**Background**

A consumer brand sells novelty toys to families. It wants a caged flying ball that spins as it flies, with an infrared key fob as its remote. A child throws it by hand indoors and catches it bare-handed. The brand has the set made under contract, 300,000 a year.

**Goals**

- Hover for 0.13 h on a charge, from a 3.7 V supply, drawing 5.7 W.
- Recharge within an hour from 5 V USB without opening the ball. The cable has a Micro-B plug, whose moulded body may be up to 10.6 x 8.5 mm.
- Switch on with a fingertip. Start and stop from the fob at 3 m.
- Show coloured light all round as it spins.
- Stop by itself when it is caught or a propeller is blocked.

**Constraints**

- Ball: at most 105 mm across in any direction and 35 g, without the fob.
- Fob: at most 60 x 40 x 10 mm, with a hole for a lanyard.
- A finger 12 mm thick must not reach a propeller, and what the hand closes on must not be driven.
- The ball must still fly after falls from 1.5 m onto a hard floor.
- Toy safety to EN 71-1 and EN 62115. The fob's battery may be reached only with a tool, and the fasteners must stay on the fob when undone.
- Cost: at most 6.50 US dollars ex works for ball and fob, without packing.

**Design reasoning**

**What the brief comes down to**

Weight decides everything. At the 35 g limit the ball weighs 0.34 N, which a small motor barely lifts. I aimed at 28 g, but the pieces add up to about 30 g, so hovering takes 0.30 N of lift. The energy is 5.7 W x 0.13 h = 0.74 Wh, or 0.20 Ah at 3.7 V, so I take a 220 mAh lithium polymer cell. The other load cases are a jam, a catch, a 1.5 m fall and the push of a charging plug.

**Design decisions**

1. **One propeller, and a core that spins against it.** A contra-rotating pair would hold the core still, but it adds a 5 g motor and more gears, and the brief wants spin. One motor also serves the cost aim. The propeller is as large as the ball allows, 71 mm. Lifting 0.30 N with that disc needs 5.6 m/s of air and ideally 0.30 x 5.6 = 1.7 W. Half the diameter would need twice that. Six vanes below the propeller brake the core, to an estimated 2,600 rpm.

2. **A cage that turns freely.** A cage fixed to the core would meet the hand at 2,600 / 60 x π x 0.095 = 13 m/s. So one axle runs from pole to pole in greased plain bores, moulded into the cage. Ball bearings lose on cost.
   - The lower end is 1.5 mm in a 1.7 mm bore, the upper tip 1.2 mm in 1.4 mm.
   - An E-clip below carries the cage in flight and resists the charging plug. End play is 0.3 mm.
   - In a fall onto the lower pole the tray's boss lands on the lower hub's boss, so the axle's end takes no blow. In a fall onto the upper pole the clip catches the core first, but as the cage gives, the axle's tip may meet the end of its bore.

3. **A geared motor beside the axle.** The propeller needs 2.7 mN m. An 8.5 x 20 mm coreless motor is rated at 1.0, so direct drive would take 2.7 / 0.6 + 0.15 = 4.7 A instead of 1.8 A. Ten teeth on thirty, module 0.3, give 1.0 x 3 x 0.9 = 2.7 mN m at 6.0 mm centres.
   - At 39,000 rpm the motor needs 39,000 / 16,000 + 1.82 x 0.62 = 3.57 V, within the cell's 3.7 V.
   - The controller's 4.5 A limit caps the propeller's torque at 7 mN m.
   - Gear and propeller run on a brass eyelet, between a steel shim and a PTFE washer. The eyelet's length sets their 0.25 mm end play, however hard the sleeve above is pressed.
   - Lift passes from the hub's top through washer, eyelet and sleeve into the axle, whose flange lifts the pod.

4. **Cell against motor.** The motor's 5 g at 6.0 mm make 30 g mm, and the cell's 5.4 g at 5.6 mm make 30 g mm on the other side. The motor stands at -113 degrees, not -90, so some 14 g mm remain opposite the light strip, its guide and its arm. Two steel pins low in the tray offset the couple that the high strip leaves.

5. **A lattice that stops a finger and gives in a fall.** A finer mesh would weigh more and choke the air. Twelve columns of zigzag ribs, 1.0 mm wide and 0.85 mm deep, leave openings up to about 9 mm high. A small child's finger can be thinner and reach the propeller, so the mesh needs more rungs, until the child's finger probe of EN 71-1 stops short of the blades. Their weight and drag have to be worked out against the lift. Polypropylene is light and bends before it breaks.

6. **All the electrics turn together.** The board lies in a tray at the bottom of the core, so no slip ring is needed.
   - Two of the lower pole's windows take the charging plug. The power key stands 0.5 mm proud of the tray and 2.5 mm clear of the spokes, which puts it about 4 mm behind the cage's skin. A round 12 mm fingertip dips only about 3 mm into a window 10.2 mm across, so the third window has a springy tongue, moulded with the cage, whose pip stands 1.2 mm clear of the key. The tongue is 9 mm long and 0.6 mm thick, so a full press strains it by about 2%, which PP bears.
   - A flexible strip with six lamps climbs from the board, past the propeller, to an arm on the sleeve. A closed guide on the vane ring, itself 1.9 mm clear of the blade tips, keeps it away from them.
   - A shake switch senses a catch. Over 2.6 A for 0.3 s counts as a jam.

7. **A fob 8.9 mm thick.** The CR2016 cell lies under the board and the switch above it. The button is a tongue of the top shell, which saves a piece. Three screws shut the fob, and nylon washers on their threads keep them captive.

**Making it at 300,000 a year**

- Injection moulding pays for every plastic piece except the small bought ones. The ball's mouldings are PP, except the gear, which is PA6 to run on a bought acetal pinion; the fob's shells are ABS.
- Cage windows are formed where the mould halves shut on each other, so the ribs need draft toward the pole but no slides.
- The parting of propeller and vane rotor follows the mid surface of each blade.
- The axle is cold headed from 420 stainless wire, with a rolled groove, and hardened.
- The cell's pad is die-cut foam. Both boards are 0.8 mm FR4.
- Bought: motor, cell, pinion, eyelet, shim, washers, E-clip, pins, light strip, connectors, switches, receiver, emitter, coin cell with its retainer, and 14 screws of 1.4 mm.

**Leads**

Two motor leads and three cell leads run down the pod's neck. Their plugs pass slots in the board and press into sockets beneath it.

**Assembly and service**

1. Press the pinion on the motor and stick the pad on the cell. Stand both in the pod, their plugs first. Add the vane rotor and screw on the lid.
2. Push the axle up from below until its flange lies in the pod's slot. Add tray cover and board, then plug in.
3. Thread on shim, gear with propeller, PTFE washer and eyelet, and press the sleeve home.
4. Thread the light strip through its guide, plug it in and screw it to the arm. Screw on the tray with its pins.
5. Stand the core in the lower cage and slide in the E-clip. Close the cage with six screws, three from each side.
6. Put washers and board into the fob's base and screw on the top.

For service, six screws and the clip free the core, and two more open the tray.

**Check against the brief**

- Hover 0.13 h at 3.7 V and 5.7 W: to be tested. By sum it uses 200 of the 220 mAh, before the closer mesh adds its weight.
- Charge within an hour: 0.20 Ah / 0.29 A = 41 minutes, about 45 with the taper; to be tested. The two open windows take the 10.6 x 8.5 mm plug body if its corners are rounded to at least 0.5 mm. Whether the clip and the lower spokes bear the plug's push has still to be worked out.
- Fingertip switch: met by sum, once the ball is twisted until the light strip stands opposite the tongue. The tongue must give 1.2 mm to the key, 0.3 mm for the end play and 0.25 mm for the key's travel, 1.75 mm in all, and a round 12 mm fingertip can press it in about 2.7 mm. The charging socket stands as proud as the key and passes under the pip too. That tongue, key and socket survive a catch or a fall that presses them together as the core spins has to be tested.
- Fob at 3 m, stop on a catch and on a jam: to be tested.
- Light all round: met; the lamps turn with the core, by estimate 2,600 / 60 = 43 times a second.
- Ball size: met, 95 mm across the seam and 89 mm from pole to pole.
- Ball mass: met by sum as drawn, about 30 g, which leaves 5 g under the limit for the closer mesh and the tongue's latch, but less by the cell's charge.
- Fob size: met, about 51.2 x 36 x 8.9 mm over the lamp's tip, with a lanyard hole.
- 12 mm finger: met with the cage at rest, also at the lower pole, where the windows measure 10.2 mm from hub to ring; to be tested with the cage squeezed.
- Undriven surface in the hand: met while the tongue is not pressed and the cage not squeezed; nothing then drives the cage but pivot friction and the air's swirl. The cage's screw posts stand about 2 mm clear of the strip's spinning guide, so how far a hand squeezes the seam has to be worked out, and the band stiffened if they can touch. A catch that presses the tongue in brings its pip on to the spinning core, which drags on tongue and cage until it stops. That case misses the brief: the tongue needs a latch that holds its pip off the core in flight.
- Falls from 1.5 m: to be tested.
- EN 71-1: not met, as a small child's finger can reach the blades; to be tested once a closer mesh keeps it off them.
- EN 62115: to be tested. Tool access and captive screws are provided.
- 6.50 dollars: not costed. One brushed motor, plain pivots and moulded functions serve it, but every piece has to be priced before release.

**Weak spots I accept**

- Full throttle lifts an estimated 0.35 N against 0.30 N, so climb is gentle and fades as the cell empties.
- A hard squeeze or a bad drop may leave a set in the thin ribs. If the falls from 1.5 m bend them into the core's way, they must be made thicker. 
- The sleeve is held on the axle by its press fit alone, against the lift and the propeller's jolt in a fall onto the upper pole, so its pull-off force needs testing.
- The balance is worked out by sum and must be measured on moulded cores.

**Open points**

The model below still lacks the closer mesh and the tongue's latch. Both hold up its release, the mesh because a child could be hurt.

design.py (build123d, millimetres) builds the pieces and their assembly, and ends with product, the parts list, where each made piece names the folder of its shop programs. Its other words: bodies: what moves as one, the first standing still; joins: how the copies of a body hold; joints: a tree, each at 0 in the pose drawn; holds_by: the pair that keeps a setting, or hand, or load; flexible: thin and springy; couples: gears, screws, belts and cables; followers: pushed along until they touch; cables: drawn only; order: each copy with the way it comes from, and how far; show: about six seconds of the product at work; beside: lies by the product; in_place: wound, tied or threaded where it sits; limbs: a latch, tab or flap that bends as part of its piece; yearly: how many are made in a year; spec: the ratings, loads, sizes and flows of such a product; drives: what moves each axis; balances: it walks, flies, swims or balances. Part 1 of 2:

FILE: design.py
"""AeroSphere flying orb: a lattice cage round a spinning core with one geared propeller, and its infrared fob."""

from functools import cache
from math import atan2, cos, degrees, hypot, pi, radians, sin, sqrt, tan

from build123d import *


DRAFT = 1.0
BORE_DRAFT = 0.7

# Cage. Its heights, and those of the core, count from the seam.
CAGE_R, POLE_Z, SHELL = 47.5, 44.5, 0.85
BAND_H = 4.0
DOME = [(47.3, BAND_H), (46.1, 10.5), (43.2, 18.9), (38.4, 27.0), (31.5, 34.5), (23.5, 39.8), (13.5, 43.3), (0, POLE_Z)]
COLUMNS, RIB_W, RUNG_TAPER = 12, 1.0, 8
# Rungs of the two kinds of column: latitude, width, and how far the rung draws the ribs toward it.
RUNGS = {"A": [(12.8, 1.3, 0), (23.5, 1.5, 0.4), (35, 1.4, 0.7), (47.6, 1.2, 0.8), (59.5, 0.8, 0.85), (70, 0.7, 0.9)],
         "B": [(16.5, 1.6, 0), (29, 1.5, 0.55), (41, 1.3, 0.85), (53.6, 1.0, 1.0), (64.5, 0.75, 0.85)]}
COLUMN_AT = {"A": -180 / COLUMNS, "B": 180 / COLUMNS}
THIRD_FROM = COLUMN_AT["B"] - 60  # a third of the cage runs from the middle of one column
STEEP = 58  # rungs nearer the pole than this latitude are formed by the cavity alone
POLE_RING_IN, POLE_RING_OUT = 12.3, 13.8
POLE_HUB_D, SPOKE_W, SPOKE_RIB_W, SPOKE_RIB_Z = 8.8, 2.7, 0.8, 42.0
PIVOT_D, UPPER_PIVOT_Z = 3.3, 36.7
SOCKET_PLAY, SOCKET_Z, SOCKET_LEAD, TIP_PLAY = 0.2, 43.4, 0.45, 0.5
GATE_MARK_D, GATE_MARK_H, GATE_MARK_AT = 2.0, 0.12, 2.5
POST_AT, POST_D, POST_TOP, POST_PROUD, POST_DRAFT = 45.2, 4.5, 24.0, 0.1, 0.5
PILOT_POST_AT, PILOT_POST_D = 45.4, 3.6
SPIGOT_D, SPIGOT_H, SPIGOT_PLAY = 2.6, 0.7, 0.1
CAGE_SEAT_Z = 3.0
WELL_NOTCH = [(5.2, 0.7), (11.5, 2.6)]  # height and width of the notch where a screw well breaks out

# The lower pole lets the charging plug in, passes a fingertip's push on to the power key, and holds the axle captive.
LOWER_PIVOT_Z, LOWER_HUB_D, LOWER_SPOKE_Z = 40.6, 5.6, 42.5
LOWER_RING_IN, LOWER_RING_Z, LOWER_WEB_R = 13.0, 41.9, 6.9
E_CLIP_D, E_CLIP_T, E_CLIP_GAP, GROOVE_D, GROOVE_W = 3.2, 0.3, 1.0, 1.2, 0.35  # DIN 6799 size 1.2
RECESS_W, RECESS_Z, END_PLAY = 3.6, 42.3, 0.3
PLUG_BODY_W, PLUG_BODY_T = 10.6, 8.5  # the largest overmould of a USB Micro-B plug
TONGUE_W, TONGUE_T, TONGUE_Z = 2.6, 0.6, 42.6
TONGUE_PAD_D, TONGUE_PAD_Z, TONGUE_PIP_D, TONGUE_PIP_Z = 4.0, 43.7, 3.0, 41.2  # the pad lies just under the cage's skin

# Thread-forming micro screws, 1.4 mm, with the wide type 3 pan head of JCIS 10-70. Seated at 0.012 N m, it puts 14 MPa on the plastic.
SCREW_D, SCREW_PITCH, HEAD_D, HEAD_H = 1.4, 0.45, 2.5, 0.8
SCREW_L, SHORT_SCREW_L = 6.0, 3.5
KEEPER_D, KEEPER_T, SEAT_T = 2.1, 0.4, 0.7  # the retaining washers that make the fob's screws captive, and the seats in front of them
PILOT_D, CLEAR_D, WELL_D, BOSS_D = 1.1, 1.5, 2.65, 3.0

# Axle and drive. The core's +x points at the light strip.
WALL = 0.8
AXLE_D, AXLE_END, AXLE_CHAMFER, AXLE_GRIP = 1.5, -44.0, 0.2, 0.01
AXLE_TOP, GROOVE_Z = SOCKET_Z - TIP_PLAY, -RECESS_Z - END_PLAY
TIP_D, TIP_Z, TIP_CONE = 1.2, 36.0, 0.3
AXLE_FLATS, FLATS_Z = 1.25, 28.5  # they clock the sleeve
FLANGE_D, FLANGE_FLATS, FLANGE_H = 2.7, 1.8, 0.7  # shut in between pod and board, it clocks the axle
MODULE, PINION_TEETH, GEAR_TEETH, BACKLASH = 0.3, 10, 30, 0.08
CENTRES = MODULE * (PINION_TEETH + GEAR_TEETH) / 2
MOTOR_ANGLE = -113  # turned away from the strip, whose weight it balances
MOTOR_Z = 2.4  # low enough that its centre of mass is nearly level with the cell's
MOTOR_D, MOTOR_L, MOTOR_SHAFT_D, MOTOR_SHAFT_L = 8.5, 20.0, 1.0, 5.0  # 8520 coreless motor
MOTOR_NOSE_D, MOTOR_NOSE_H = 3.8, 0.6
PINION_Z, PINION_H = 5.1, 2.2
THRUST_Z, SHIM_D, SHIM_T, GEAR_H = 5.1, 3.5, 0.2, 2.0
GEAR_Z = THRUST_Z + SHIM_T
# Gear and propeller run on an eyelet, whose length alone sets their end play of 0.25, however hard the sleeve is pressed home.
EYELET_D, EYELET_L, EYELET_HEAD_D, EYELET_T, RUN_PLAY = 2.0, 7.5, 3.2, 0.25, 0.08
EYELET_TOP = GEAR_Z + EYELET_L
WASHER_D, WASHER_T = 4.0, 0.25
STEM_D, STEM_FLATS, STEM_TOP, STEM_GRIP = 4.4, 3.7, 11.3, 0.04
CELL_W, CELL_T, CELL_H, CELL_X, CELL_Y = 17.0, 7.0, 25.0, -0.4, 2.1  # 701725 pouch
CELL_HEAD_W, CELL_HEAD_T, CELL_HEAD_H = 15.0, 4.5, 2.0  # its protection circuit, folded under the tape
CELL_PLAY = 0.2  # to the ribs round it
PAD_L, PAD_W, PAD_T, PAD_CORNER, PAD_SQUEEZED, PAD_Z = 8.0, 4.5, 1.5, 1.0, 1.0, -16.0  # foam

# Propeller. Blade rows: radius, then y and z of the leading edge and of the trailing edge.
PROP_HUB_D, PROP_Z, PROP_TOP, BLADES, BLADE_T, CAMBER = 9.4, 7.8, 12.3, 3, 0.78, 0.07
BLADE = [(3.4, -2.2, 11.0, 2.5, 8.9), (12, -2.6, 11.7, 4.7, 7.5), (21, -3.0, 11.7, 5.8, 6.5), (29, -2.6, 10.6, 5.6, 6.0), (36, -1.5, 9.0, 4.0, 6.2)]
PROP_R, TIP_ROUND = 35.5, 2.0

# Vane rotor
HUB_R, HUB_IN, HUB_Z, HUB_TOP, HUB_DRAFT = 14.75, 13.4, -15.2, 1.5, 1.0
RING_IN, RING_OUT, RING_Z, RING_TOP = 37.7, 40.3, 0.3, 1.8
VANES, VANE_AT, VANE_T = 6, -13, 0.78
VANE = [(12.5, 5.0, -4.9, 0.6, -13.6), (21, 6.8, -2.7, -0.1, -12.7), (30, 6.8, -0.4, -2.3, -8.9), (38.3, 5.2, 1.0, -4.2, -3.5)]
GUIDE_X, GUIDE_W, GUIDE_TOP, GUIDE_WALL = 37.4, 6.6, 10.0, 1.1
GUIDE_SLOT = 1.2  # the strip's lamps pass it
KEYS, KEY_AT, KEY_W, KEY_H = 3, 30, 2.0, 2.0
VENT_PAIRS = (7, 127, 247)
VENTS = [centre + side for centre in VENT_PAIRS for side in (-14, 14)]
VENT_W, VENT_IN, VENT_Z = 2.4, 11.0, -3.5

# Pod, lid and neck
POD_R, POD_Z, POD_TOP, POD_EDGE = 13.15, -24.1, -11.5, 1.2
POD_SLOTS, POD_SLOT_IN, POD_SLOT_W, POD_SLOT_TOP = (20, 70, 110, 150, 210, 270, 300, 353), 11.3, 2.4, -20.0
LID_R, DECK_Z, DECK_R, LID_SKIRT_Z = 14.3, 4.9, 10.8, -0.2
LID_RIB_W, LID_RIB_IN, LID_RIB_H = 2.2, 11.6, 0.3
LID_SCREWS = [(9.5, -5.5), (-10.8, 0)]
LID_SEAT_Z, LID_POST_Z = 3.1, 1.4
MOTOR_SEAT_Z, MOTOR_GRIP, CRUSH_RIB_D, CRUSH_RIB_Z = -3.5, 0.2, 0.8, -1.5
RIB_T, CRADLE_RIBS, CRADLE_TOP = 1.0, (0, 115, -115), -12.5
CELL_RIBS_X, CELL_RIBS_Y = 6.2, (4.2, 6.6)  # where the ribs meet the cell's outer face, and its two ends
PARTITION_L, PARTITION_T, PARTITION_TOP = 9.0, 1.2, 3.9
GUARD_R, GUARD_TOP = 3.6, 6.4
NECK_D, NECK_Z = 10.4, -28.8
TRAY_SCREWS = [(3.2, 0), (-3.2, 0)]
GATE_RIB_AT, GATE_RIB_D = (-2.0, -2.8), 1.3

# Board tray
TRAY_R, TRAY_Z, TRAY_TOP, TRAY_EDGE = 13.1, -39.5, -33.2, 2.0
TRAY_BOSS_D, TRAY_BOSS_Z = 5.4, -LOWER_PIVOT_Z
TRAY_SEAT_Z = -36.8
# Two dowel pins low in the tray offset the couple of the strip, its guide and its arm: under 1 g mm is left at each pivot.
BALANCE_D, BALANCE_L, BALANCE_AT, BALANCE_ANGLE, BALANCE_GRIP, CRADLE_H = 2.0, 12.0, 8.4, -12, 0.04, 1.6
COLLAR_R, COLLAR_TOP, COVER_RIM_Z = 6.3, -27.8, -32.2
COVER_WINDOWS, WINDOW_IN, WINDOW_OUT, WINDOW_ARC = 6, 7.6, 12.0, 38
BOARD_R, BOARD_T, BOARD_Z = 12.0, 0.8, -35.0
BOARD_TOP = BOARD_Z + BOARD_T
USB_AT, USB_W, USB_T, USB_H = (0, -7.75), 7.5, 2.5, 5.0  # shell of a USB Micro-B socket
# The power key stands just proud of the tray and spins well clear of the lower spokes. Only the tongue's pip comes nearer, and in a catch or a hard landing it may touch the key or the charging socket.
POWER_AT, POWER_W, POWER_H, POWER_KEY_D, POWER_KEY_L = (-8.5, 0), 4.5, 3.0, 2.3, 5.0  # PTS647 tactile switch
SWITCH_TRAVEL = 0.25
EYE_ANGLE, EYE_AT, EYE_LEGS = 120, 8.0, 0.5
EYE_W, EYE_T, EYE_H, EYE_BACK, EYE_LENS_R, EYE_PITCH = 5.0, 2.8, 6.95, 1.2, 2.0, 2.54  # TSOP38238
LEAD_D = 0.8  # 28 AWG
LEAD_SLOT_Y, LEAD_SLOT_L, LEAD_SLOT_W = 2.9, 6.0, 1.5  # the plugs pass through the board
# Molex Pico-EZmate sockets under the board: place, the way that their leads leave, and poles.
CELL_SOCKET, MOTOR_SOCKET = ((1.9, 8.0), -90, 3), ((7.6, -3.1), 180, 2)
POLE_PITCH, SOCKET_L, SOCKET_H, SOCKET_ENDS, SOCKET_WALL, PLUG_GRIP = 1.2, 4.5, 1.55, 1.8, 0.35, 0.03
FLEX_X, FLEX_L, FLEX_W, FLEX_H = 7.3, 3.2, 5.6, 1.3  # the strip's socket

# Sleeve and light strip
SLEEVE_D, SLEEVE_TOP = 3.6, 36.0
SLEEVE_BORE, SLEEVE_SEAT_Z, SLEEVE_GRIP = 2.1, 29.5, 0.04
SLEEVE_Z = EYELET_TOP + EYELET_T
ARM_L, ARM_W, ARM_TOP, ARM_T, ARM_SCREW = 14.0, 5.8, 35.8, 1.0, 7.8
CHEEK_L, CHEEK_H, BRIDGE_L, BRIDGE_GAP = 4.5, 1.2, 2.5, 0.45
STRIP_W, STRIP_T, STRIP_START, STRIP_END = 4.0, 0.25, 8.4, 5.4
STRIP_R, STRIP_Z = GUIDE_X + GUIDE_WALL + 0.2, TRAY_TOP - STRIP_T / 2
STRIP_LOW, STRIP_HIGH = [(20, -29.8), (27, -21.5), (34.5, -10.5)], [(35, 18.5), (27.8, 26.5), (20, 33.3)]
LAMP_L, LAMP_W, LAMP_H, LAMPS_AT = 2.8, 2.0, 0.8, (0.16, 0.27, 0.38, 0.63, 0.73, 0.83)
RESISTOR_L, RESISTOR_W, RESISTOR_H, RESISTOR_AFTER = 0.8, 1.6, 0.45, 0.028

# Fob. Its +x points at the lanyard hole, from the middle of the dial.
FOB_OUTLINE = [(30.8, 0), (29.2, 3.2), (24.6, 7.4), (18.8, 11.2), (12, 14.6), (5, 17), (-2, 17.9), (-9.5, 15.9), (-13.4, 13.3), (-15.3, 10.9), (-14.6, 9.1), (-12.6, 6.9), (-11, 0)]
FOB_ROOM = [(29, 0), (27.7, 2.7), (23.4, 6.4), (17.8, 10), (11, 13.4), (4.5, 15.6), (-2, 16.3), (-7.8, 13.6), (-12.1, 8.3), (-14.7, 0)]
FOB_SEAM, DIAL_Z = 4.6, 7.6
FOB_FLOOR, FOB_CEILING = 1.2, 6.6
# Levels of the shells: height, then the outline's scale toward the tail and across.
FOB_TOP_LEVELS = [(FOB_SEAM, 1, 1), (6.1, 0.97, 0.98), (7.4, 0.88, 0.93), (8.3, 0.72, 0.865), (8.9, 0.5, 0.77)]
FOB_BASE_LEVELS = [(FOB_SEAM, 1, 1), (2.8, 0.98, 0.985), (1.2, 0.93, 0.95), (0, 0.84, 0.87)]
DIAL_R, DIAL_BLEND, DRUM_R = 13.3, 2.4, 16.0
BUTTON_R, BUTTON_GAP, BUTTON_NECK, BUTTON_ROOT, PIP_D = 7.35, 0.7, 3.4, 10.3, 2.0
NECK_T, PIP_PLAY, OVERTRAVEL, STOP_D, STOPS_AT = 0.8, 0.2, 0.2, 1.2, 5.5
BUTTON_SWING = round(degrees(atan2(PIP_PLAY + SWITCH_TRAVEL, BUTTON_ROOT)), 2)
TICKS, TICK_AT, TICK_L, TICK_W, TICK_H = 10, 10.4, 3.0, 0.7, 0.15
LANYARD_X, LANYARD_L, LANYARD_W = 26.3, 3.2, 4.2
EMITTER_X, EMITTER_COLLAR_D, EMITTER_COLLAR_X = -15.2, 5.7, -17.6
LED_D, LED_FLANGE_D, LED_FLANGE_H, LED_H, LED_LEAD, LED_PITCH = 3.0, 3.8, 1.0, 5.2, 0.5, 2.54  # T-1 lamp
FOB_SCREWS, FOB_SEAT_Z, FOB_BOSS_D = [(17.4, 0), (-10.1, 10.8), (-10.1, -10.8)], 1.0, 4.2
FOB_BOARD_R, FOB_POSTS_AT, FOB_POST_D, FOB_PIN_D, FOB_PIN_H = 13.8, 12.0, 3.2, 1.2, 2.0
FOB_BOARD_Z = FOB_SEAM - LED_LEAD / 2 - BOARD_T
FOB_SWITCH_W, FOB_SWITCH_H, FOB_KEY_D, FOB_KEY_L = 5.2, 0.8, 2.0, 1.5  # SKQG tactile switch
COIN_D, COIN_H, CLIP_T, CLIP_W, CLIP_FOOT, CLIP_PRELOAD = 20.0, 1.6, 0.2, 5.0, 1.8, 0.3  # CR2016 in its retainer

CAGE_TURN, LOWER_TURN, CORE_TURN, PROP_TURN = -70, 60, 140, -75
FOB_AT, FOB_TURN = (-59.0, -45.5), 100


def polar(r, angle):
    return r * cos(radians(angle)), r * sin(radians(angle))


def slope(angle):
    return tan(radians(angle))


def taper_pin(d, z0, z1, at=((0, 0),), draft=BORE_DRAFT, mode=Mode.ADD):
    """Bosses or cored holes in the part being built: d across at z0, narrowing toward z1."""
    far = d / 2 - abs(z1 - z0) * slope(draft)
    with Locations(*[(x, y, (z0 + z1) / 2) for x, y in at]):
        if not draft:
            Cylinder(d / 2, abs(z1 - z0), mode=mode)
        else:
            Cone(*((d / 2, far) if z1 > z0 else (far, d / 2)), abs(z1 - z0), mode=mode)


def wells(seat_z, mouth_z, at, draft=BORE_DRAFT):
    """Counterbores for screw heads, which widen from the seat."""
    with BuildPart(mode=Mode.PRIVATE) as part:
        taper_pin(WELL_D + 2 * abs(mouth_z - seat_z) * slope(draft), mouth_z, seat_z, at, draft)
    return part.part


def profile(*outlines):
    """Closed outlines of (radius, height), ready to revolve."""
    return Sketch([Face(Wire.make_polygon([(r, 0, z) for r, z in points])) for points in outlines])


def faceted(low, high):
    """The solid between two outlines with as many corners, joined by plane faces."""
    sides = [(low[k - 1], low[k], high[k], high[k - 1]) for k in range(len(low))]
    return Solid(Shell([Face(Wire.make_polygon(corners)) for corners in (low, high, *sides)])).fix()


def tapered_block(x0, x1, width, z0, z1, draft=DRAFT):
    """A rib along x, full size at z0 and narrowing toward z1."""
    less = abs(z1 - z0) * slope(draft)
    return faceted(*[[(x0 + d, d - width / 2, z), (x1 - d, d - width / 2, z), (x1 - d, width / 2 - d, z), (x0 + d, width / 2 - d, z)] for z, d in ((z0, 0), (z1, less))])


def guide_rib(x0, x1, z0, z1, ledge_z=None):
    """A rib along x, with its root at z0. Its edge at x0 locates a part, which comes in over the chamfer at z1 and may stand on a ledge."""
    way, lean = (1 if z1 > z0 else -1), slope(0.5)
    at = z0 if ledge_z is None else ledge_z
    foot = [(x0, z0)] if ledge_z is None else [(x0 - 1.2 - abs(at - z0) * lean, z0), (x0 - 1.2, at), (x0, at)]
    with BuildPart(mode=Mode.PRIVATE) as part:
        extrude(profile([*foot, (x0 + abs(z1 - at) * lean, z1 - way), (x0 + 0.7, z1), (x1 - abs(z1 - z0) * lean, z1), (x1, z0)]), RIB_T, both=True)
        add(tapered_block(x0 - 3, x1 + 1, RIB_T, z0, z1, 0.5), mode=Mode.INTERSECT)
    return part.part


# ---------------------------------------------------------------- cage

@cache
def dome_curve():
    return Edge.make_spline([Vector(r, z) for r, z in DOME], tangents=[Vector(-0.1, 1), Vector(-1, 0)])


@cache
def dome_frame(latitude):
    """The point of the cage's outside at a latitude, the way up its slope, and its outward normal."""
    low, high = 0.0, 1.0
    for _ in range(30):
        point = dome_curve() @ ((low + high) / 2)
        low, high = ((low + high) / 2, high) if degrees(atan2(point.Y, point.X)) < latitude else (low, (low + high) / 2)
    up = dome_curve() % low
    return point, up, Vector(up.Y, -up.X)


def dome(depth=0.0, arc=360):
    """The solid half ball that lies so deep under the cage's outside, or a sector of it."""
    frames = [dome_frame(degrees(atan2(z, r))) for r, z in DOME[1:-1]]
    points = [(DOME[0][0] - depth, BAND_H), *[tuple(p - out * depth)[:2] for p, _, out in frames], (0, POLE_Z - depth)]
    with BuildPart() as part:
        with BuildSketch(Plane.XZ.rotated((0, 0, THIRD_FROM))):
            with BuildLine():
                Spline(*points, tangents=[(-0.1, 1), (-1, 0)])
                Polyline(points[-1], (0, 0), (CAGE_R - depth, 0), points[0])
            make_face()
        revolve(axis=Axis.Z, revolution_arc=arc)
    return part.part


def rung_face(latitude, width, side):
    """A rung's upper (1) or lower (-1) face: its edge on the outside, and the way that it runs inward."""
    point, up, out = dome_frame(latitude)
    inward = -out + up * side * slope(RUNG_TAPER)
    if side < 0 and latitude > STEEP:
        inward = Vector(slope(DRAFT), -1)
    return point + up * side * width / 2, inward


def column_slot(kind, rib=RIB_W):
    """The room between two zigzag ribs, along +x, with draft toward the pole."""
    nodes = sorted((latitude, pull if name == kind else -pull) for name, rungs in RUNGS.items() for latitude, _, pull in rungs)
    stations = [(CAGE_R + 2, BAND_H, 0)]
    for latitude, pull in nodes[1:]:
        point, _, out = dome_frame(latitude)
        stations.append((point.X - out.X * SHELL / 2, point.Y, pull))
    stations.append((POLE_RING_IN, POLE_Z - 1, stations[-1][2] * 0.8))
    outlines = []
    for z in (0, POLE_Z + 1):
        side = [Vector(r, -pull - rib / 2 + (z - height) * slope(DRAFT), z).rotate(Axis.Z, 180 / COLUMNS) for r, height, pull in stations]
        outlines.append(side + [Vector(p.X, -p.Y, z) for p in reversed(side)])
    return faceted(*outlines)


def column_windows(kind):
    """The windows of one column, from the band to the pole ring."""
    ring_edge = dome_frame(degrees(atan2(DOME[-2][1], POLE_RING_OUT)))[0]
    sills = [(Vector(*DOME[0]), Vector(-1, 0.1))] + [rung_face(latitude, width, 1) for latitude, width, _ in RUNGS[kind]]
    heads = [rung_face(latitude, width, -1) for latitude, width, _ in RUNGS[kind]] + [(ring_edge, Vector(slope(DRAFT), -1))]
    gaps = [[tuple(p)[:2] for p in (a + u * 1.6, a - u, b - v, b + v * 1.6)] for (a, u), (b, v) in zip(sills, heads)]
    with BuildPart() as part:
        revolve(profile(*gaps).rotate(Axis.Z, -30).faces(), Axis.Z, 60)
        add(column_slot(kind), mode=Mode.INTERSECT)
    return part.part


# Each half has three posts with screw wells, and between them three with pilot holes for the other half's screws.
SCREW_POSTS = [polar(POST_AT, angle) for angle in (0, 120, 240)]
PILOTS = [polar(POST_AT, angle) for angle in (60, 180, 300)]


def posts():
    """One post of each kind, cut back to the cage's outside."""
    with BuildPart() as part:
        taper_pin(POST_D, POST_TOP, 0, SCREW_POSTS[:1], POST_DRAFT)
        taper_pin(PILOT_POST_D, POST_TOP, 0, [polar(PILOT_POST_AT, 60)], POST_DRAFT)
        add(dome(-POST_PROUD, 120), mode=Mode.INTERSECT)
    return part.part


def upper_windows():
    with BuildPart() as part:
        with BuildSketch(Plane.XY.offset(SPOKE_RIB_Z - 1)) as pole:
            Circle(POLE_RING_IN)
            Circle(POLE_HUB_D / 2, mode=Mode.SUBTRACT)
            with PolarLocations(POLE_RING_IN / 2 + 1, 3):
                Rectangle(POLE_RING_IN, SPOKE_W, mode=Mode.SUBTRACT)
            fillet(pole.vertices(), 0.6)
        extrude(amount=5)
    return part.part


def lower_windows():
    """The spokes are waisted, so that the two windows without the tongue take the body of any USB Micro-B plug."""
    with BuildPart() as part:
        with BuildSketch(Plane.XY.offset(LOWER_PIVOT_Z)) as pole:
            Circle(LOWER_RING_IN)
            Circle(LOWER_HUB_D / 2, mode=Mode.SUBTRACT)
            with PolarLocations(LOWER_RING_IN / 2 + 1, 3):
                Rectangle(LOWER_RING_IN, SPOKE_W, mode=Mode.SUBTRACT)
            fillet([v for v in pole.vertices() if hypot(v.X, v.Y) > LOWER_HUB_D], 0.6)
            with PolarLocations(hypot(*USB_AT) - PLUG_BODY_T / 4, 3, 60):
                RectangleRounded(PLUG_BODY_T / 2 + 0.1, PLUG_BODY_W + 0.1, 0.5)
        extrude(amount=5)
    return part.part


@cache
def lattice():
    """What both halves share: band, ribs, rungs, six posts, and the disc at the pole."""
    with BuildPart() as third:
        add(dome(0, 120))
        add(dome(SHELL, 120), mode=Mode.SUBTRACT)
        for kind, angle in COLUMN_AT.items():
            with PolarLocations(0, 3, angle - 60, 180):
                add(column_windows(kind), mode=Mode.SUBTRACT)
        add(posts())
    with BuildPart() as part:
        with PolarLocations(0, 3):
            add(third.part)
    return part.part


def upper_pivot():
    """The boss under the hub, with its three webs. The axle's tip stands 6 mm deep in it: more than a pull on the plug moves the core."""
    top, r = POLE_Z - SHELL / 2, (TIP_D + SOCKET_PLAY) / 2
    with BuildPart() as part:
        taper_pin(PIVOT_D + 0.2, top, UPPER_PIVOT_Z, draft=DRAFT)
        web = profile([(1, top), (1, SPOKE_RIB_Z), (POLE_RING_IN, SPOKE_RIB_Z), (POLE_RING_IN + 0.6, top - 1.2), (7, top - 0.3)])
        for angle in (0, 120, 240):
            extrude(web.rotate(Axis.Z, angle), SPOKE_RIB_W / 2, both=True)
        socket = [(0, UPPER_PIVOT_Z), (r + SOCKET_LEAD, UPPER_PIVOT_Z), (r, UPPER_PIVOT_Z + SOCKET_LEAD), (r, SOCKET_Z), (0, SOCKET_Z)]
        revolve(profile(socket).faces(), Axis.Z, mode=Mode.SUBTRACT)
    return part.part


def lower_pivot():
    """Boss, thick spokes, webs and the ring's lip. In a fall the tray lands on the boss's face, and the axle's end touches nothing."""
    top, r, boss, lip = POLE_Z - SHELL / 2, (AXLE_D + SOCKET_PLAY) / 2, LOWER_HUB_D / 2 - 0.1, POLE_RING_OUT - 0.05
    with BuildPart() as part:
        revolve(profile([(r, top), (r, LOWER_PIVOT_Z + SOCKET_LEAD), (r + SOCKET_LEAD, LOWER_PIVOT_Z), (boss, LOWER_PIVOT_Z), (boss, LOWER_SPOKE_Z), (LOWER_RING_IN - 1.2, LOWER_SPOKE_Z),
                         (LOWER_RING_IN - 0.3, LOWER_RING_Z), (lip, LOWER_RING_Z), (lip, top - 1.3), (7, top - 0.3)]).rotate(Axis.Z, 45).faces(), Axis.Z)
        web = profile([(boss - 0.5, top - 1), (boss - 0.5, LOWER_PIVOT_Z + 0.5), (LOWER_WEB_R - 0.5, LOWER_PIVOT_Z + 0.7), (LOWER_WEB_R, top - 1)])
        for angle in (0, 120, 240):
            extrude(web.rotate(Axis.Z, angle), SPOKE_RIB_W / 2, both=True)
        add(lower_windows(), mode=Mode.SUBTRACT)
    return part.part


def power_tongue():
    """A springy tongue across one lower window, rooted in the ring. Pressed on its pad, it pushes the power key with its pip."""
    with BuildPart() as part:
        with BuildSketch(Plane.XY.offset(TONGUE_Z)):
            with Locations((POWER_AT[0], -LOWER_RING_IN / 2)):
                Rectangle(TONGUE_W, LOWER_RING_IN)
            Circle(POLE_RING_OUT - 0.4, mode=Mode.INTERSECT)
        extrude(amount=TONGUE_T)
        taper_pin(TONGUE_PAD_D, TONGUE_Z, TONGUE_PAD_Z, [POWER_AT])
        taper_pin(TONGUE_PIP_D, TONGUE_Z + TONGUE_T, TONGUE_PIP_Z, [POWER_AT])
    return part.part


def clip_recess():
    """The E-clip lies sunk in the lower hub, and slides in from one window."""
    with BuildPart() as part:
        with BuildSketch(Plane.XY.offset(RECESS_Z)):
            with PolarLocations(RECESS_W / 2, 1, 60):
                SlotCenterToCenter(RECESS_W, RECESS_W)
        extrude(amount=POLE_Z + 1 - RECESS_Z)
    return part.part


def screw_wells():
    """Counterbores and through holes."""
    with BuildPart() as part:
        add(wells(CAGE_SEAT_Z, POST_TOP - 4, SCREW_POSTS, POST_DRAFT))
        with PolarLocations(0, len(SCREW_POSTS)):
            add(faceted(*[[(x, side * width / 2, z) for x, side in ((POST_AT, -1), (CAGE_R + 1, -1), (CAGE_R + 1, 1), (POST_AT, 1))] for z, width in WELL_NOTCH]))
        taper_pin(CLEAR_D, CAGE_SEAT_Z + 1, SPIGOT_H + SPIGOT_PLAY, SCREW_POSTS, draft=0)
    return part.part


def gate_mark():
    with BuildPart() as part:
        taper_pin(GATE_MARK_D, POLE_Z + 1, POLE_Z - GATE_MARK_H, [polar(GATE_MARK_AT, 120)], draft=0)
    return part.part


def spigots():
    """They centre each pilot post in the other half's screw post."""
    with BuildPart() as part:
        taper_pin(SPIGOT_D, 0, -SPIGOT_H, PILOTS, draft=5)
    return part.part


def seam_holes():
    """The pilot holes, and the recesses for the other half's spigots."""
    with BuildPart() as part:
        taper_pin(PILOT_D + 0.08, -SPIGOT_H, SCREW_L, PILOTS, POST_DRAFT)
        taper_pin(SPIGOT_D + SPIGOT_PLAY, 0, SPIGOT_H + SPIGOT_PLAY, SCREW_POSTS, draft=5)
    return part.part


def make_upper_cage():
    with BuildPart() as part:
        add(lattice())
        add(upper_windows(), mode=Mode.SUBTRACT)
        add([upper_pivot(), spigots()])
        add([screw_wells(), seam_holes(), gate_mark()], mode=Mode.SUBTRACT)
    return part.part


def make_lower_cage():
    """Drawn pole up, like the upper half."""
    with BuildPart() as part:
        add(lattice())
        add(lower_windows(), mode=Mode.SUBTRACT)
        add([lower_pivot(), power_tongue(), spigots()])
        add([screw_wells(), seam_holes(), clip_recess()], mode=Mode.SUBTRACT)
    return part.part


# ---------------------------------------------------------------- rotors

def blade_line(row, reach=0.5):
    """Trailing edge, crown and leading edge of a blade's cambered mid line; reach past 0.5 carries it on beyond the edges."""
    x, y1, z1, y0, z0 = row
    crown = CAMBER * hypot(y1 - y0, z1 - z0)
    return [Vector(x, (y0 + y1) / 2 + s * (y1 - y0), (z0 + z1) / 2 + s * (z1 - z0) + crown * (1 - 4 * s * s)) for s in (-reach, 0, reach)]


def parabola(points):
    return Edge.make_spline(points, parameters=[0, 0.5, 1])


def blade(rows, thickness):
    """A twisted blade along +x, with a narrow upright land at each edge."""
    sections = []
    for row in rows:
        line = blade_line(row)
        ways = [parabola(line).derivative_at(k / 2, 1) for k in range(3)]
        top, bottom = [[p + Vector(0, 0, side * thickness / 2 * w.length / abs(w.Y)) for p, w in zip(line, ways)] for side in (1, -1)]
        sections.append(Wire([parabola(top), Edge.make_line(top[2], bottom[2]), parabola(bottom[::-1]), Edge.make_line(bottom[0], top[0])]))
    return Solid.make_loft(sections)


def under_blade(rows, floor, reach=0.6, lift=0.0):
    """What lies under a blade's mid surface, which runs on past both edges; its sides have 3 degrees of draft."""
    sections = []
    for row in rows:
        line = [p + Vector(0, 0, lift) for p in blade_line(row, reach)]
        feet = [Vector(p.X, p.Y + (1 if p.Y > line[1].Y else -1) * (p.Z - floor) * slope(3), floor) for p in (line[2], line[0])]
        sections.append(Wire([parabola(line), *Wire.make_polygon([line[2], *feet, line[0]], close=False).edges()]))
    return Solid.make_loft(sections)


def two_flats(d, flats, z0, z1):
    """A stem or its seat: round, with two flats that carry the torque."""
    with BuildPart() as stem:
        with Locations((0, 0, (z0 + z1) / 2)):
            Cylinder(d / 2, z1 - z0)
            Box(d + 1, flats, z1 - z0, mode=Mode.INTERSECT)
    return stem.part


def make_propeller():
    r = PROP_HUB_D / 2
    with BuildPart() as one:
        add(blade(BLADE, BLADE_T))
        with BuildSketch() as tip:
            x, lead, _, trail, _ = BLADE[-1]
            Polygon((r - WALL / 2, -9), (x - 6, -9), (x - 3.5, lead - 0.9), (PROP_R, lead + 0.7), (PROP_R, trail - 0.7), (x - 3.5, trail + 1.0), (x - 6, 9), (r - WALL / 2, 9), align=None)
            fillet(tip.vertices().group_by(Axis.X)[-1], TIP_ROUND)
            Rectangle(2 * r, 2 * 4)
        extrude(amount=2 * PROP_TOP, mode=Mode.INTERSECT)
    with BuildPart() as part:
        taper_pin(PROP_HUB_D, PROP_Z, PROP_TOP)
        fillet(part.edges().sort_by(Axis.Z)[-1], 0.3)
        with PolarLocations(0, BLADES):
            add(one.part)
        boss = STEM_D / 2 + WALL
        revolve(profile([(boss - 0.05, PROP_Z - 1), (r - 0.7, PROP_Z - 1), (r - 0.8, PROP_TOP - WALL), (boss + 0.02, PROP_TOP - WALL)]).faces(), Axis.Z, mode=Mode.SUBTRACT)
        add(two_flats(STEM_D - STEM_GRIP, STEM_FLATS - STEM_GRIP, PROP_Z - 1, PROP_TOP - WALL), mode=Mode.SUBTRACT)
        # The hub's top carries the lift to the thrust washer, so none of it pulls on the gear's stem.
        taper_pin(EYELET_D + 0.3, STEM_TOP, PROP_TOP + 1, draft=0, mode=Mode.SUBTRACT)
    return part.part


def vents(z0, z1):
    """The cooling slots over the pod's shoulder, wider at z1."""
    with BuildPart() as part:
        with BuildSketch(Plane.XY.offset(z0)):
            with Locations(*[Rot(0, 0, angle) * Pos(VENT_IN + 2.5, 0) for angle in VENTS]):
                SlotOverall(5, VENT_W)
        extrude(amount=z1 - z0, taper=-DRAFT)
    return part.part


def under_ring():
    """The room under the ring. Its inner wall, four facets a vane, ends the vanes' tips."""
    top, facets = RING_Z + 0.1, 4 * VANES
    with BuildPart() as part:
        taper_pin(4 * RING_OUT, HUB_Z, top, draft=0)
        add(faceted(*[[(*polar(r, VANE_AT + (k + 0.5) * 360 / facets + 0.7), z) for k in range(facets)] for r, z in ((RING_IN - 0.9, HUB_Z), (RING_IN - 0.05, top))]), mode=Mode.SUBTRACT)
    return part.part


def guide_slot():
    """The strip's way through its guide, wider at the top, where it is threaded in."""
    return tapered_block(GUIDE_X + GUIDE_WALL - 0.08, GUIDE_X + GUIDE_WALL + GUIDE_SLOT + 0.08, STRIP_W + 0.55, GUIDE_TOP, RING_Z, 0.5)


def make_vane_rotor():
    lean, inner_lean = [(HUB_TOP - HUB_Z) * slope(draft) for draft in (HUB_DRAFT, BORE_DRAFT)]
    with BuildPart() as one:
        add(blade(VANE, VANE_T), rotation=(0, 0, VANE_AT))
        add(under_ring(), mode=Mode.SUBTRACT)
        Cylinder(HUB_R - 0.5, -4 * HUB_Z, rotation=(0, 0, 180), mode=Mode.SUBTRACT)
    # Under each vane the hub's wall leans the other way, as the lower mould half forms it.
    with BuildPart() as foot:
        add(under_blade(VANE, HUB_Z - 3, 0.62, 0.15), rotation=(0, 0, VANE_AT))
        revolve(profile([(HUB_R - 0.6, HUB_Z), (HUB_R + 0.04, HUB_Z), (HUB_R + 0.04 + lean, HUB_TOP), (HUB_R - 0.6, HUB_TOP)]).rotate(Axis.Z, 180).faces(), Axis.Z, mode=Mode.INTERSECT)
    with BuildPart() as part:
        hub = [(HUB_IN, HUB_Z), (HUB_R, HUB_Z), (HUB_R - lean, HUB_TOP), (HUB_IN + inner_lean, HUB_TOP)]
        ring = [(RING_IN, RING_Z), (RING_OUT - 0.4, RING_Z), (RING_OUT, RING_Z + 0.4), (RING_OUT, RING_TOP - 0.4), (RING_OUT - 0.4, RING_TOP), (RING_IN, RING_TOP)]
        revolve(profile(hub, ring).rotate(Axis.Z, 35).faces(), Axis.Z)
        with PolarLocations(0, VANES):
            add(foot.part)
            add(one.part)
        # The guide encloses the light strip over the whole height of the blade tips, 1.9 mm clear of them, and takes its pull as the core spins.
        add(tapered_block(GUIDE_X, GUIDE_X + 2 * GUIDE_WALL + GUIDE_SLOT, GUIDE_W, RING_Z, GUIDE_TOP, 0.5))
        add(guide_slot(), mode=Mode.SUBTRACT)
        with PolarLocations(0, KEYS, KEY_AT):
            add(tapered_block(POD_R - WALL + 0.2, HUB_IN + 0.4, KEY_W, HUB_Z, HUB_Z + KEY_H))
        add(vents(VENT_Z, HUB_TOP + 1), mode=Mode.SUBTRACT)
    return part.part


# ---------------------------------------------------------------- drive

def gear_outline(teeth):
    """Involute teeth of 20 degrees, with a tooth on +x."""
    pitch = MODULE * teeth / 2
    base, tip, root = pitch * cos(radians(20)), pitch + MODULE, pitch - 1.25 * MODULE

    def half_angle(r):
        roll = sqrt(max((r / base) ** 2 - 1, 0))
        return degrees((MODULE * pi / 2 - BACKLASH / 2) / (2 * pitch) + slope(20) - radians(20) - roll + atan2(roll, 1))

    start = max(base, root + 0.05)
    radii = (start, (start + tip) / 2, tip)
    with BuildSketch() as sketch:
        with BuildLine():
            for k in range(teeth):
                at = 360 * k / teeth
                rise, fall = [[polar(r, at + side * half_angle(r)) for r in radii] for side in (-1, 1)]
                ThreePointArc(*rise)
                Line(rise[2], fall[2])
                ThreePointArc(*fall[::-1])
                after = at + 360 / teeth - half_angle(start)
                Polyline(fall[0], polar(root, at + half_angle(start)), polar(root, after), polar(start, after))
        make_face()
    return sketch.sketch


def make_gear():
    with BuildPart() as part:
        extrude(gear_outline(GEAR_TEETH).moved(Pos(0, 0, GEAR_Z)), GEAR_H, dir=(0, 0, 1))
        taper_pin(STEM_D + 1.2, GEAR_Z + GEAR_H, PROP_Z, draft=0)
        add(two_flats(STEM_D, STEM_FLATS, PROP_Z, STEM_TOP))
        chamfer(part.faces().sort_by(Axis.Z)[-1].edges(), 0.2)
        taper_pin(EYELET_D + RUN_PLAY, GEAR_Z - 1, STEM_TOP + 1, draft=0, mode=Mode.SUBTRACT)
    return part.part


def make_pinion():
    with BuildPart() as part:
        extrude(gear_outline(PINION_TEETH), PINION_H, dir=(0, 0, 1))
        taper_pin(MOTOR_SHAFT_D - 0.04, -1, PINION_H + 1, draft=0, mode=Mode.SUBTRACT)
    return part.part


def make_motor_can():
    """Its front face is on z = 0."""
    with BuildPart() as part:
        taper_pin(MOTOR_D, -MOTOR_L, 0, draft=0)
        chamfer(part.edges().filter_by(GeomType.CIRCLE), 0.3)
        taper_pin(MOTOR_NOSE_D, 0, MOTOR_NOSE_H, draft=0)
        taper_pin(MOTOR_SHAFT_D + 0.04, 1 - MOTOR_L, MOTOR_NOSE_H, draft=0, mode=Mode.SUBTRACT)
    return part.part


def make_motor_shaft():
    with BuildPart() as part:
        taper_pin(MOTOR_SHAFT_D, 1.05 - MOTOR_L, MOTOR_SHAFT_L, draft=0)
        chamfer(part.edges().sort_by(Axis.Z)[-1], 0.1)
    return part.part


def axle_outline():
    """Radius and height from the lower pivot, over the flange, to the tip."""
    r, tip, flange, over = AXLE_D / 2, TIP_D / 2, FLANGE_D / 2, BOARD_TOP + FLANGE_H
    return [(0, AXLE_END), (r - AXLE_CHAMFER, AXLE_END), (r, AXLE_END + AXLE_CHAMFER), (r, BOARD_TOP), (flange, BOARD_TOP), (flange, over), (r, over),
            (r, TIP_Z - TIP_CONE), (tip, TIP_Z), (tip, AXLE_TOP - AXLE_CHAMFER), (tip - AXLE_CHAMFER, AXLE_TOP), (0, AXLE_TOP)]


def make_axle():
    with BuildPart() as part:
        revolve(profile(axle_outline()).faces(), Axis.Z)
        with Locations(*[(side * (FLANGE_FLATS + 1) / 2, 0, BOARD_TOP) for side in (-1, 1)]):
            Box(1, FLANGE_D, 3 * FLANGE_H, mode=Mode.SUBTRACT)
        with Locations(*[(0, side * (AXLE_FLATS + 1) / 2, (FLATS_Z + TIP_Z) / 2) for side in (-1, 1)]):
            Box(AXLE_D, 1, TIP_Z - FLATS_Z, mode=Mode.SUBTRACT)
        groove = [(GROOVE_D / 2, GROOVE_Z), (AXLE_D, GROOVE_Z), (AXLE_D, GROOVE_Z - GROOVE_W), (GROOVE_D / 2, GROOVE_Z - GROOVE_W)]
        revolve(profile(groove).faces(), Axis.Z, mode=Mode.SUBTRACT)
    return part.part


def make_e_clip():
    """Open toward +x."""
    with BuildPart() as part:
        with BuildSketch():
            Circle(E_CLIP_D / 2)
            Circle(GROOVE_D / 2, mode=Mode.SUBTRACT)
            Polygon((0, -E_CLIP_GAP / 2), (0.6, -E_CLIP_GAP / 2), (2, -1.3), (2, 1.3), (0.6, E_CLIP_GAP / 2), (0, E_CLIP_GAP / 2), align=None, mode=Mode.SUBTRACT)
            with PolarLocations(GROOVE_D / 2, 2, 120, 240):
                Circle(0.4, mode=Mode.SUBTRACT)
        extrude(amount=E_CLIP_T)
    return part.part


def flat_ring(outside, bore, thickness):
    with BuildPart() as part:
        with BuildSketch():
            Circle(outside / 2)
            Circle(bore / 2, mode=Mode.SUBTRACT)
        extrude(amount=thickness)
    return part.part


def make_washer():
    return flat_ring(WASHER_D, EYELET_D + 0.1, WASHER_T)


def make_shim():
    return flat_ring(SHIM_D, AXLE_D + 0.05, SHIM_T)


def make_eyelet():
    """The underside of its head is on z = 0."""
    with BuildPart() as part:
        taper_pin(EYELET_HEAD_D, 0, EYELET_T, draft=0)
        taper_pin(EYELET_D, -EYELET_L, 0, draft=0)
        taper_pin(AXLE_D + 0.02, -EYELET_L, EYELET_T, draft=0, mode=Mode.SUBTRACT)
    return part.part


def make_screw(length=SCREW_L):
    with BuildPart() as part:
        taper_pin(HEAD_D, 0, HEAD_H, draft=0)
        fillet(part.edges().sort_by(Axis.Z)[-1], 0.45)
        taper_pin(SCREW_D, -length, 0, draft=0)
        chamfer(part.edges().sort_by(Axis.Z)[0], 0.3)
        with Locations((0, 0, HEAD_H)):
            for turn in (0, 90):
                Box(1.5, 0.35, 1.1, rotation=(0, 0, turn), mode=Mode.SUBTRACT)
    return part.part


def make_short_screw():
    return make_screw(SHORT_SCREW_L)


def make_keeper():
    """The screw winds through it once; from then on it grips the thread and turns with the screw."""
    return flat_ring(KEEPER_D, PILOT_D, KEEPER_T)


def make_cell():
    """It stands on its head, where its three leads leave."""
    with BuildPart() as part:
        with BuildSketch(Plane.XY.offset(CELL_HEAD_H)):
            RectangleRounded(CELL_W, CELL_T, 2.0)
        extrude(amount=CELL_H)
        fillet(part.faces().sort_by(Axis.Z)[-1].edges(), 1.0)
        with BuildSketch():
            with Locations((0, (CELL_HEAD_T - CELL_T) / 2)):
                RectangleRounded(CELL_HEAD_W, CELL_HEAD_T, 1.5)
        extrude(amount=CELL_HEAD_H)
    return part.part


def make_cell_pad():
    with BuildPart() as part:
        with BuildSketch():
            RectangleRounded(PAD_L, PAD_W, PAD_CORNER)
        extrude(amount=PAD_T)
    return part.part


# ---------------------------------------------------------------- pod and tray

MOTOR_AT = polar(CENTRES, MOTOR_ANGLE)
MOTOR_TAIL, CEILING, POD_FLOOR = MOTOR_Z - MOTOR_L, DECK_Z - WALL, POD_Z + WALL
CELL_BACK = CELL_Y + CELL_T


def lid_vents():
    return vents(LID_SKIRT_Z - 0.5, DECK_Z + 1)


def lid_dome(proud=0.0):
    with BuildPart(mode=Mode.PRIVATE) as part:
        with BuildSketch(Plane.XZ.rotated((0, 0, 60))):
            with BuildLine():
                TangentArc((DECK_R, DECK_Z + proud), (LID_R + proud, HUB_TOP), tangent=(1, 0))
                Polyline((LID_R + proud, HUB_TOP), (0, HUB_TOP), (0, DECK_Z + proud), (DECK_R, DECK_Z + proud))
            make_face()
        revolve(axis=Axis.Z)
    return part.part

def make_pod_lid():
    spigot = HUB_IN + 0.1
    with BuildPart() as room:
        with BuildSketch(Plane.XZ):
            with BuildLine():
                shoulder = (spigot - WALL - 0.05, HUB_TOP + 0.9)
                TangentArc((DECK_R, CEILING), shoulder, tangent=(1, 0))
                Polyline(shoulder, (spigot - WALL, LID_SKIRT_Z), (0, LID_SKIRT_Z), (0, CEILING), (DECK_R, CEILING))
            make_face()
        revolve(axis=Axis.Z)
        taper_pin(WELL_D + 2 * WALL, LID_POST_Z, DECK_Z, LID_SCREWS, draft=0, mode=Mode.SUBTRACT)
    with BuildPart() as seat:
        # Open toward the axle, it springs apart as three crush ribs grip the motor's can. The collar in it takes the motor's nose.
        taper_pin(MOTOR_D + 2 * WALL + 0.4, CEILING, MOTOR_SEAT_Z, [MOTOR_AT], draft=DRAFT)
        taper_pin(MOTOR_D + 0.3, MOTOR_SEAT_Z, CEILING, [MOTOR_AT], mode=Mode.SUBTRACT)
        ribs = [tuple(Vector(MOTOR_AT) + Vector(polar((MOTOR_D - MOTOR_GRIP + CRUSH_RIB_D) / 2, MOTOR_ANGLE + turn)))[:2] for turn in (0, 120, 240)]
        taper_pin(CRUSH_RIB_D, CEILING, CRUSH_RIB_Z, ribs, draft=0)
        taper_pin(CRUSH_RIB_D, CRUSH_RIB_Z, CRUSH_RIB_Z - 1, ribs, draft=15)
        with Locations(Rot(0, 0, MOTOR_ANGLE)):
            add(tapered_block(-3, 3, 4.8, MOTOR_SEAT_Z - 1, DECK_Z), mode=Mode.SUBTRACT)
        taper_pin(MOTOR_NOSE_D + 2 * WALL, CEILING, MOTOR_Z + 0.1, [MOTOR_AT], draft=0)
    with BuildPart() as beads:
        with BuildSketch(Plane.XY.offset(HUB_TOP)):
            with Locations(*[Rot(0, 0, angle) * Pos(LID_RIB_IN + 2.5, 0) for angle in VENT_PAIRS]):
                SlotOverall(5, LID_RIB_W)
        extrude(amount=DECK_Z, taper=DRAFT)
        add(lid_dome(LID_RIB_H), mode=Mode.INTERSECT)
    with BuildPart() as part:
        add([lid_dome(), beads.part])
        revolve(profile([(0, HUB_TOP), (spigot, HUB_TOP), (spigot, LID_SKIRT_Z + 0.3), (spigot - 0.15, LID_SKIRT_Z), (0, LID_SKIRT_Z)]).faces(), Axis.Z)
        add(room.part, mode=Mode.SUBTRACT)
        add(seat.part)
        # This rib backs the cell's upper edge.
        add(guide_rib(CELL_BACK + CELL_PLAY, spigot - WALL / 2, CEILING + 0.1, LID_SKIRT_Z).rotate(Axis.Z, 90))
        taper_pin(SHIM_D - 0.2, DECK_Z, THRUST_Z, draft=0)
        with BuildSketch(Plane.XY.offset(DECK_Z)):
            with Locations(MOTOR_AT):
                SlotArc(Edge.make_circle(GUARD_R, start_angle=MOTOR_ANGLE - 95, end_angle=MOTOR_ANGLE + 95), WALL)
        extrude(amount=GUARD_TOP - DECK_Z, dir=(0, 0, 1))
        with BuildPart(mode=Mode.SUBTRACT):
            taper_pin(MOTOR_NOSE_D + 0.1, MOTOR_Z - 1, DECK_Z + 1, [MOTOR_AT], draft=0)
            taper_pin(AXLE_D - AXLE_GRIP, CEILING - 1, THRUST_Z + 1, draft=0)
            add(wells(LID_SEAT_Z, DECK_Z + 1, LID_SCREWS))
            taper_pin(CLEAR_D, DECK_Z, LID_POST_Z - 1, LID_SCREWS, draft=0)
        add(lid_vents(), mode=Mode.SUBTRACT)
    return part.part


def screw_bar(z0, z1, width, draft=BORE_DRAFT):
    """The bar that joins the tray's two screw bosses to the axle's."""
    with BuildPart() as part:
        with BuildSketch(Plane.XY.offset(z0)):
            SlotCenterToCenter(2 * TRAY_SCREWS[0][0], width)
        extrude(amount=z1 - z0, taper=draft)
    return part.part


def key_notches():
    return [tapered_block(POD_R - 1.4, POD_R + 1, KEY_W + 0.35, POD_TOP + 1, HUB_Z).rotate(Axis.Z, KEY_AT + k * 360 / KEYS) for k in range(KEYS)]


def pod_slots():
    """The cooling slots round the pod's foot, with round ends."""
    r, lean = POD_SLOT_W / 2, (POD_SLOT_TOP - POD_Z) * slope(DRAFT)
    with BuildPart(mode=Mode.PRIVATE) as slot:
        with BuildSketch(Plane.YZ.offset(POD_SLOT_IN)):
            with BuildLine():
                Polyline((lean - r, POD_SLOT_TOP - r + 0.1), (-r, POD_Z - 1), (r, POD_Z - 1), (r - lean, POD_SLOT_TOP - r + 0.1))
                ThreePointArc((r - lean, POD_SLOT_TOP - r + 0.1), (0, POD_SLOT_TOP), (lean - r, POD_SLOT_TOP - r + 0.1))
            make_face()
        extrude(amount=POD_R + 1 - POD_SLOT_IN, dir=(1, 0, 0))
    return [slot.part.rotate(Axis.Z, angle) for angle in POD_SLOTS]


def pod_ribs():
    """The cradle of the motor's tail, and the ribs that keep the cell from moving out or along as the core spins."""
    def to_wall(offset):
        return sqrt((POD_R - WALL / 2) ** 2 - (abs(offset) + RIB_T / 2) ** 2) + 0.2

    root, top, can = POD_FLOOR - 0.1, POD_TOP - 0.5, MOTOR_D / 2
    ribs = [Pos(*MOTOR_AT) * Rot(0, 0, MOTOR_ANGLE + turn) * guide_rib(can, can + 1.8 if turn else to_wall(0) - CENTRES, root, CRADLE_TOP, MOTOR_TAIL) for turn in CRADLE_RIBS]
    backs = [(CELL_X - CELL_RIBS_X, CELL_PLAY), (CELL_X, PAD_SQUEEZED), (CELL_X + CELL_RIBS_X, CELL_PLAY)]
    ribs += [Pos(x, 0) * Rot(0, 0, 90) * guide_rib(CELL_BACK + gap, to_wall(x), root, top) for x, gap in backs]
    return ribs + [Pos(0, y) * Rot(0, 0, 90 - 90 * side) * guide_rib(CELL_W / 2 + CELL_PLAY + side * CELL_X, to_wall(y), root, top) for side, y in zip((-1, 1), CELL_RIBS_Y)]


def flange_slot():
    return tapered_block(-FLANGE_FLATS / 2 - 0.02, FLANGE_FLATS / 2 + 0.02, BOSS_D + 1, BOARD_TOP - 0.2, BOARD_TOP + FLANGE_H)


def make_pod():
    lean, neck = (POD_TOP - POD_Z) * slope(BORE_DRAFT), NECK_D / 2
    with BuildPart() as part:
        revolve(profile([(neck - WALL, NECK_Z), (neck, NECK_Z), (neck + 0.05, POD_Z), (POD_R - POD_EDGE, POD_Z), (POD_R, POD_Z + POD_EDGE), (POD_R + lean, POD_TOP - 0.3), (POD_R + lean - 0.2, POD_TOP),
                         (POD_R + lean - WALL, POD_TOP), (POD_R - WALL, POD_FLOOR + 0.7), (POD_R - WALL - 0.7, POD_FLOOR), (neck - WALL + 0.05, POD_FLOOR)]).faces(), Axis.Z)
        for end in (BOARD_TOP, NECK_Z + 1.5):
            add(screw_bar(NECK_Z, end, BOSS_D + 0.15))
        # The gate's rib ends over a slot of the board, so that its stub bears on nothing.
        with BuildSketch(Plane.XY.offset(NECK_Z)):
            SlotCenterPoint((GATE_RIB_AT[0], GATE_RIB_AT[1] + 1), GATE_RIB_AT, GATE_RIB_D)
        extrude(amount=BOARD_TOP - NECK_Z, taper=BORE_DRAFT)
        taper_pin(BOSS_D + 0.1, POD_FLOOR - 0.3, LID_POST_Z, LID_SCREWS, draft=0.5)
        for x, y in LID_SCREWS:
            add(tapered_block(hypot(x, y), POD_R - 0.3, BOSS_D - 0.6, POD_FLOOR, POD_TOP - 0.5, 0.5).rotate(Axis.Z, degrees(atan2(y, x))))
        add(pod_ribs())
        # The partition keeps the cell's pouch off the axle and the hot motor. Its foot stands in the neck.
        with Locations((0, CELL_Y - PARTITION_T / 2 - 0.05)):
            add(tapered_block(-PARTITION_L / 2, PARTITION_L / 2, PARTITION_T, POD_FLOOR - 0.1, PARTITION_TOP, 0.5))
            add(tapered_block(0.6 - neck, neck - 0.6, PARTITION_T + 0.1, NECK_Z, POD_FLOOR - 0.1, 0.5))
        with BuildPart(mode=Mode.SUBTRACT):
            taper_pin(AXLE_D - AXLE_GRIP, BOARD_TOP - 1, POD_Z, draft=0)
            taper_pin(PILOT_D + 0.08, BOARD_TOP - 0.1, BOARD_TOP + 4.3, TRAY_SCREWS)
            taper_pin(PILOT_D + 0.08, LID_POST_Z + 0.1, LID_SEAT_Z - SCREW_L - 0.7, LID_SCREWS)
        add([flange_slot(), *key_notches(), *pod_slots()], mode=Mode.SUBTRACT)
    return part.part


def make_tray_cover():
    seat = NECK_D / 2 + 0.1
    with BuildPart() as part:
        revolve(profile([(0, NECK_Z), (seat, NECK_Z), (seat + 0.05, COLLAR_TOP), (COLLAR_R - 0.2, COLLAR_TOP), (COLLAR_R + 0.3, NECK_Z - 0.9), (WINDOW_OUT, COVER_RIM_Z + 0.2), (TRAY_R - 0.3, COVER_RIM_Z), (TRAY_R, COVER_RIM_Z - 0.3),
                         (TRAY_R, TRAY_TOP), (WINDOW_OUT - 0.2, TRAY_TOP), (COLLAR_R - 0.4, NECK_Z - 1.6), (seat, NECK_Z - WALL), (0, NECK_Z - WALL)]).faces(), Axis.Z)
        with BuildSketch(Plane.XY.offset(TRAY_TOP - 1)) as holes:
            SlotCenterToCenter(2 * TRAY_SCREWS[0][0], BOSS_D + 0.3)
            Circle(NECK_D / 2 - WALL - 0.1)
            with BuildSketch(mode=Mode.PRIVATE) as window:
                Polygon((0, 0), polar(2 * TRAY_R, -WINDOW_ARC / 2), polar(2 * TRAY_R, WINDOW_ARC / 2), align=None)
                Circle(WINDOW_OUT - 0.4, mode=Mode.INTERSECT)
                Circle(WINDOW_IN, mode=Mode.SUBTRACT)
            with PolarLocations(0, COVER_WINDOWS):
                add(window.sketch)
            # The receiver passes through here as the board goes in.
            with Locations(Rot(0, 0, EYE_ANGLE) * Pos(EYE_AT - EYE_BACK + (EYE_T + EYE_LENS_R) / 2, 0)):
                Rectangle(EYE_T + EYE_LENS_R + 0.3, EYE_W + 0.9)
        extrude(amount=COLLAR_TOP - TRAY_TOP + 2, mode=Mode.SUBTRACT)
    return part.part


def strip_notch():
    """Its floor pinches the strip against the cover's rim, so that the strip flexes there and not at its contacts."""
    return tapered_block(BOARD_R, TRAY_R + 1, STRIP_W + 0.6, TRAY_TOP + 1, TRAY_TOP - STRIP_T + 0.03)


def make_balance_pin():
    with BuildPart() as part:
        taper_pin(BALANCE_D, 0, BALANCE_L, draft=0)
        chamfer(part.edges().filter_by(GeomType.CIRCLE), 0.2)
    return part.part


def make_tray():
    floor, inner = TRAY_Z + WALL, TRAY_R - WALL
    with BuildPart() as trough:
        with Locations(Rot(0, 0, BALANCE_ANGLE) * Pos(BALANCE_AT, 0, floor)):
            Box(2 * BALANCE_D - BALANCE_GRIP, BALANCE_L + 0.1, BOARD_Z - floor, align=(Align.CENTER, Align.CENTER, Align.MIN))
        fillet(trough.edges().sort_by(SortBy.LENGTH)[-4:].sort_by(Axis.Z)[:2], BALANCE_D / 2 - BALANCE_GRIP)
    with BuildPart() as part:
        taper_pin(2 * TRAY_R, TRAY_TOP, TRAY_Z, draft=DRAFT)
        fillet(part.edges().sort_by(Axis.Z)[0], TRAY_EDGE)
        with BuildPart(mode=Mode.SUBTRACT) as room:
            taper_pin(2 * inner, TRAY_TOP, floor, draft=DRAFT)
            fillet(room.edges().sort_by(Axis.Z)[0], TRAY_EDGE - WALL)
            # The cradle of the balance pins stays standing.
            with Locations(Rot(0, 0, BALANCE_ANGLE)):
                add(tapered_block(BALANCE_AT - BALANCE_D - WALL, TRAY_R, BALANCE_L + 2 * WALL + 0.2, floor, floor + CRADLE_H), mode=Mode.SUBTRACT)
                add(tapered_block(TRAY_SCREWS[0][0], BALANCE_AT, WELL_D + 2 * WALL, floor, floor + CRADLE_H), mode=Mode.SUBTRACT)
        add(screw_bar(floor - 0.2, BOARD_Z, WELL_D + 2 * WALL, draft=DRAFT))
        taper_pin(TRAY_BOSS_D, TRAY_Z, TRAY_BOSS_Z, draft=0)
        # Ribs under the board's edge
        with PolarLocations(0, 6):
            add(tapered_block(BOARD_R - 0.7, inner + 0.3, WALL + 0.1, floor + 0.2, BOARD_Z))
        with BuildPart(mode=Mode.SUBTRACT):
            taper_pin(AXLE_D + 0.1, TRAY_BOSS_Z - 1, BOARD_Z + 1, draft=0)
            add(wells(TRAY_SEAT_Z, TRAY_BOSS_Z - 0.5, TRAY_SCREWS))
            taper_pin(CLEAR_D, TRAY_SEAT_Z - 1, BOARD_Z + 1, TRAY_SCREWS, draft=0)
            taper_pin(POWER_KEY_D + 0.6, TRAY_Z - 1, floor + 0.1, [POWER_AT], draft=0)
            with Locations((*USB_AT, TRAY_Z)):
                Box(USB_W + 0.5, USB_T + 0.5, 2 * WALL + 0.4)
            add([strip_notch(), trough.part])
    return part.part


def make_main_board():
    with BuildPart() as part:
        with BuildSketch():
            Circle(BOARD_R)
            with Locations((0, 0), *TRAY_SCREWS):
                Circle(CLEAR_D / 2 + 0.05, mode=Mode.SUBTRACT)
            with Locations((0, LEAD_SLOT_Y), (0, -LEAD_SLOT_Y)):
                SlotOverall(LEAD_SLOT_L, LEAD_SLOT_W, mode=Mode.SUBTRACT)
        extrude(amount=BOARD_T)
    return part.part
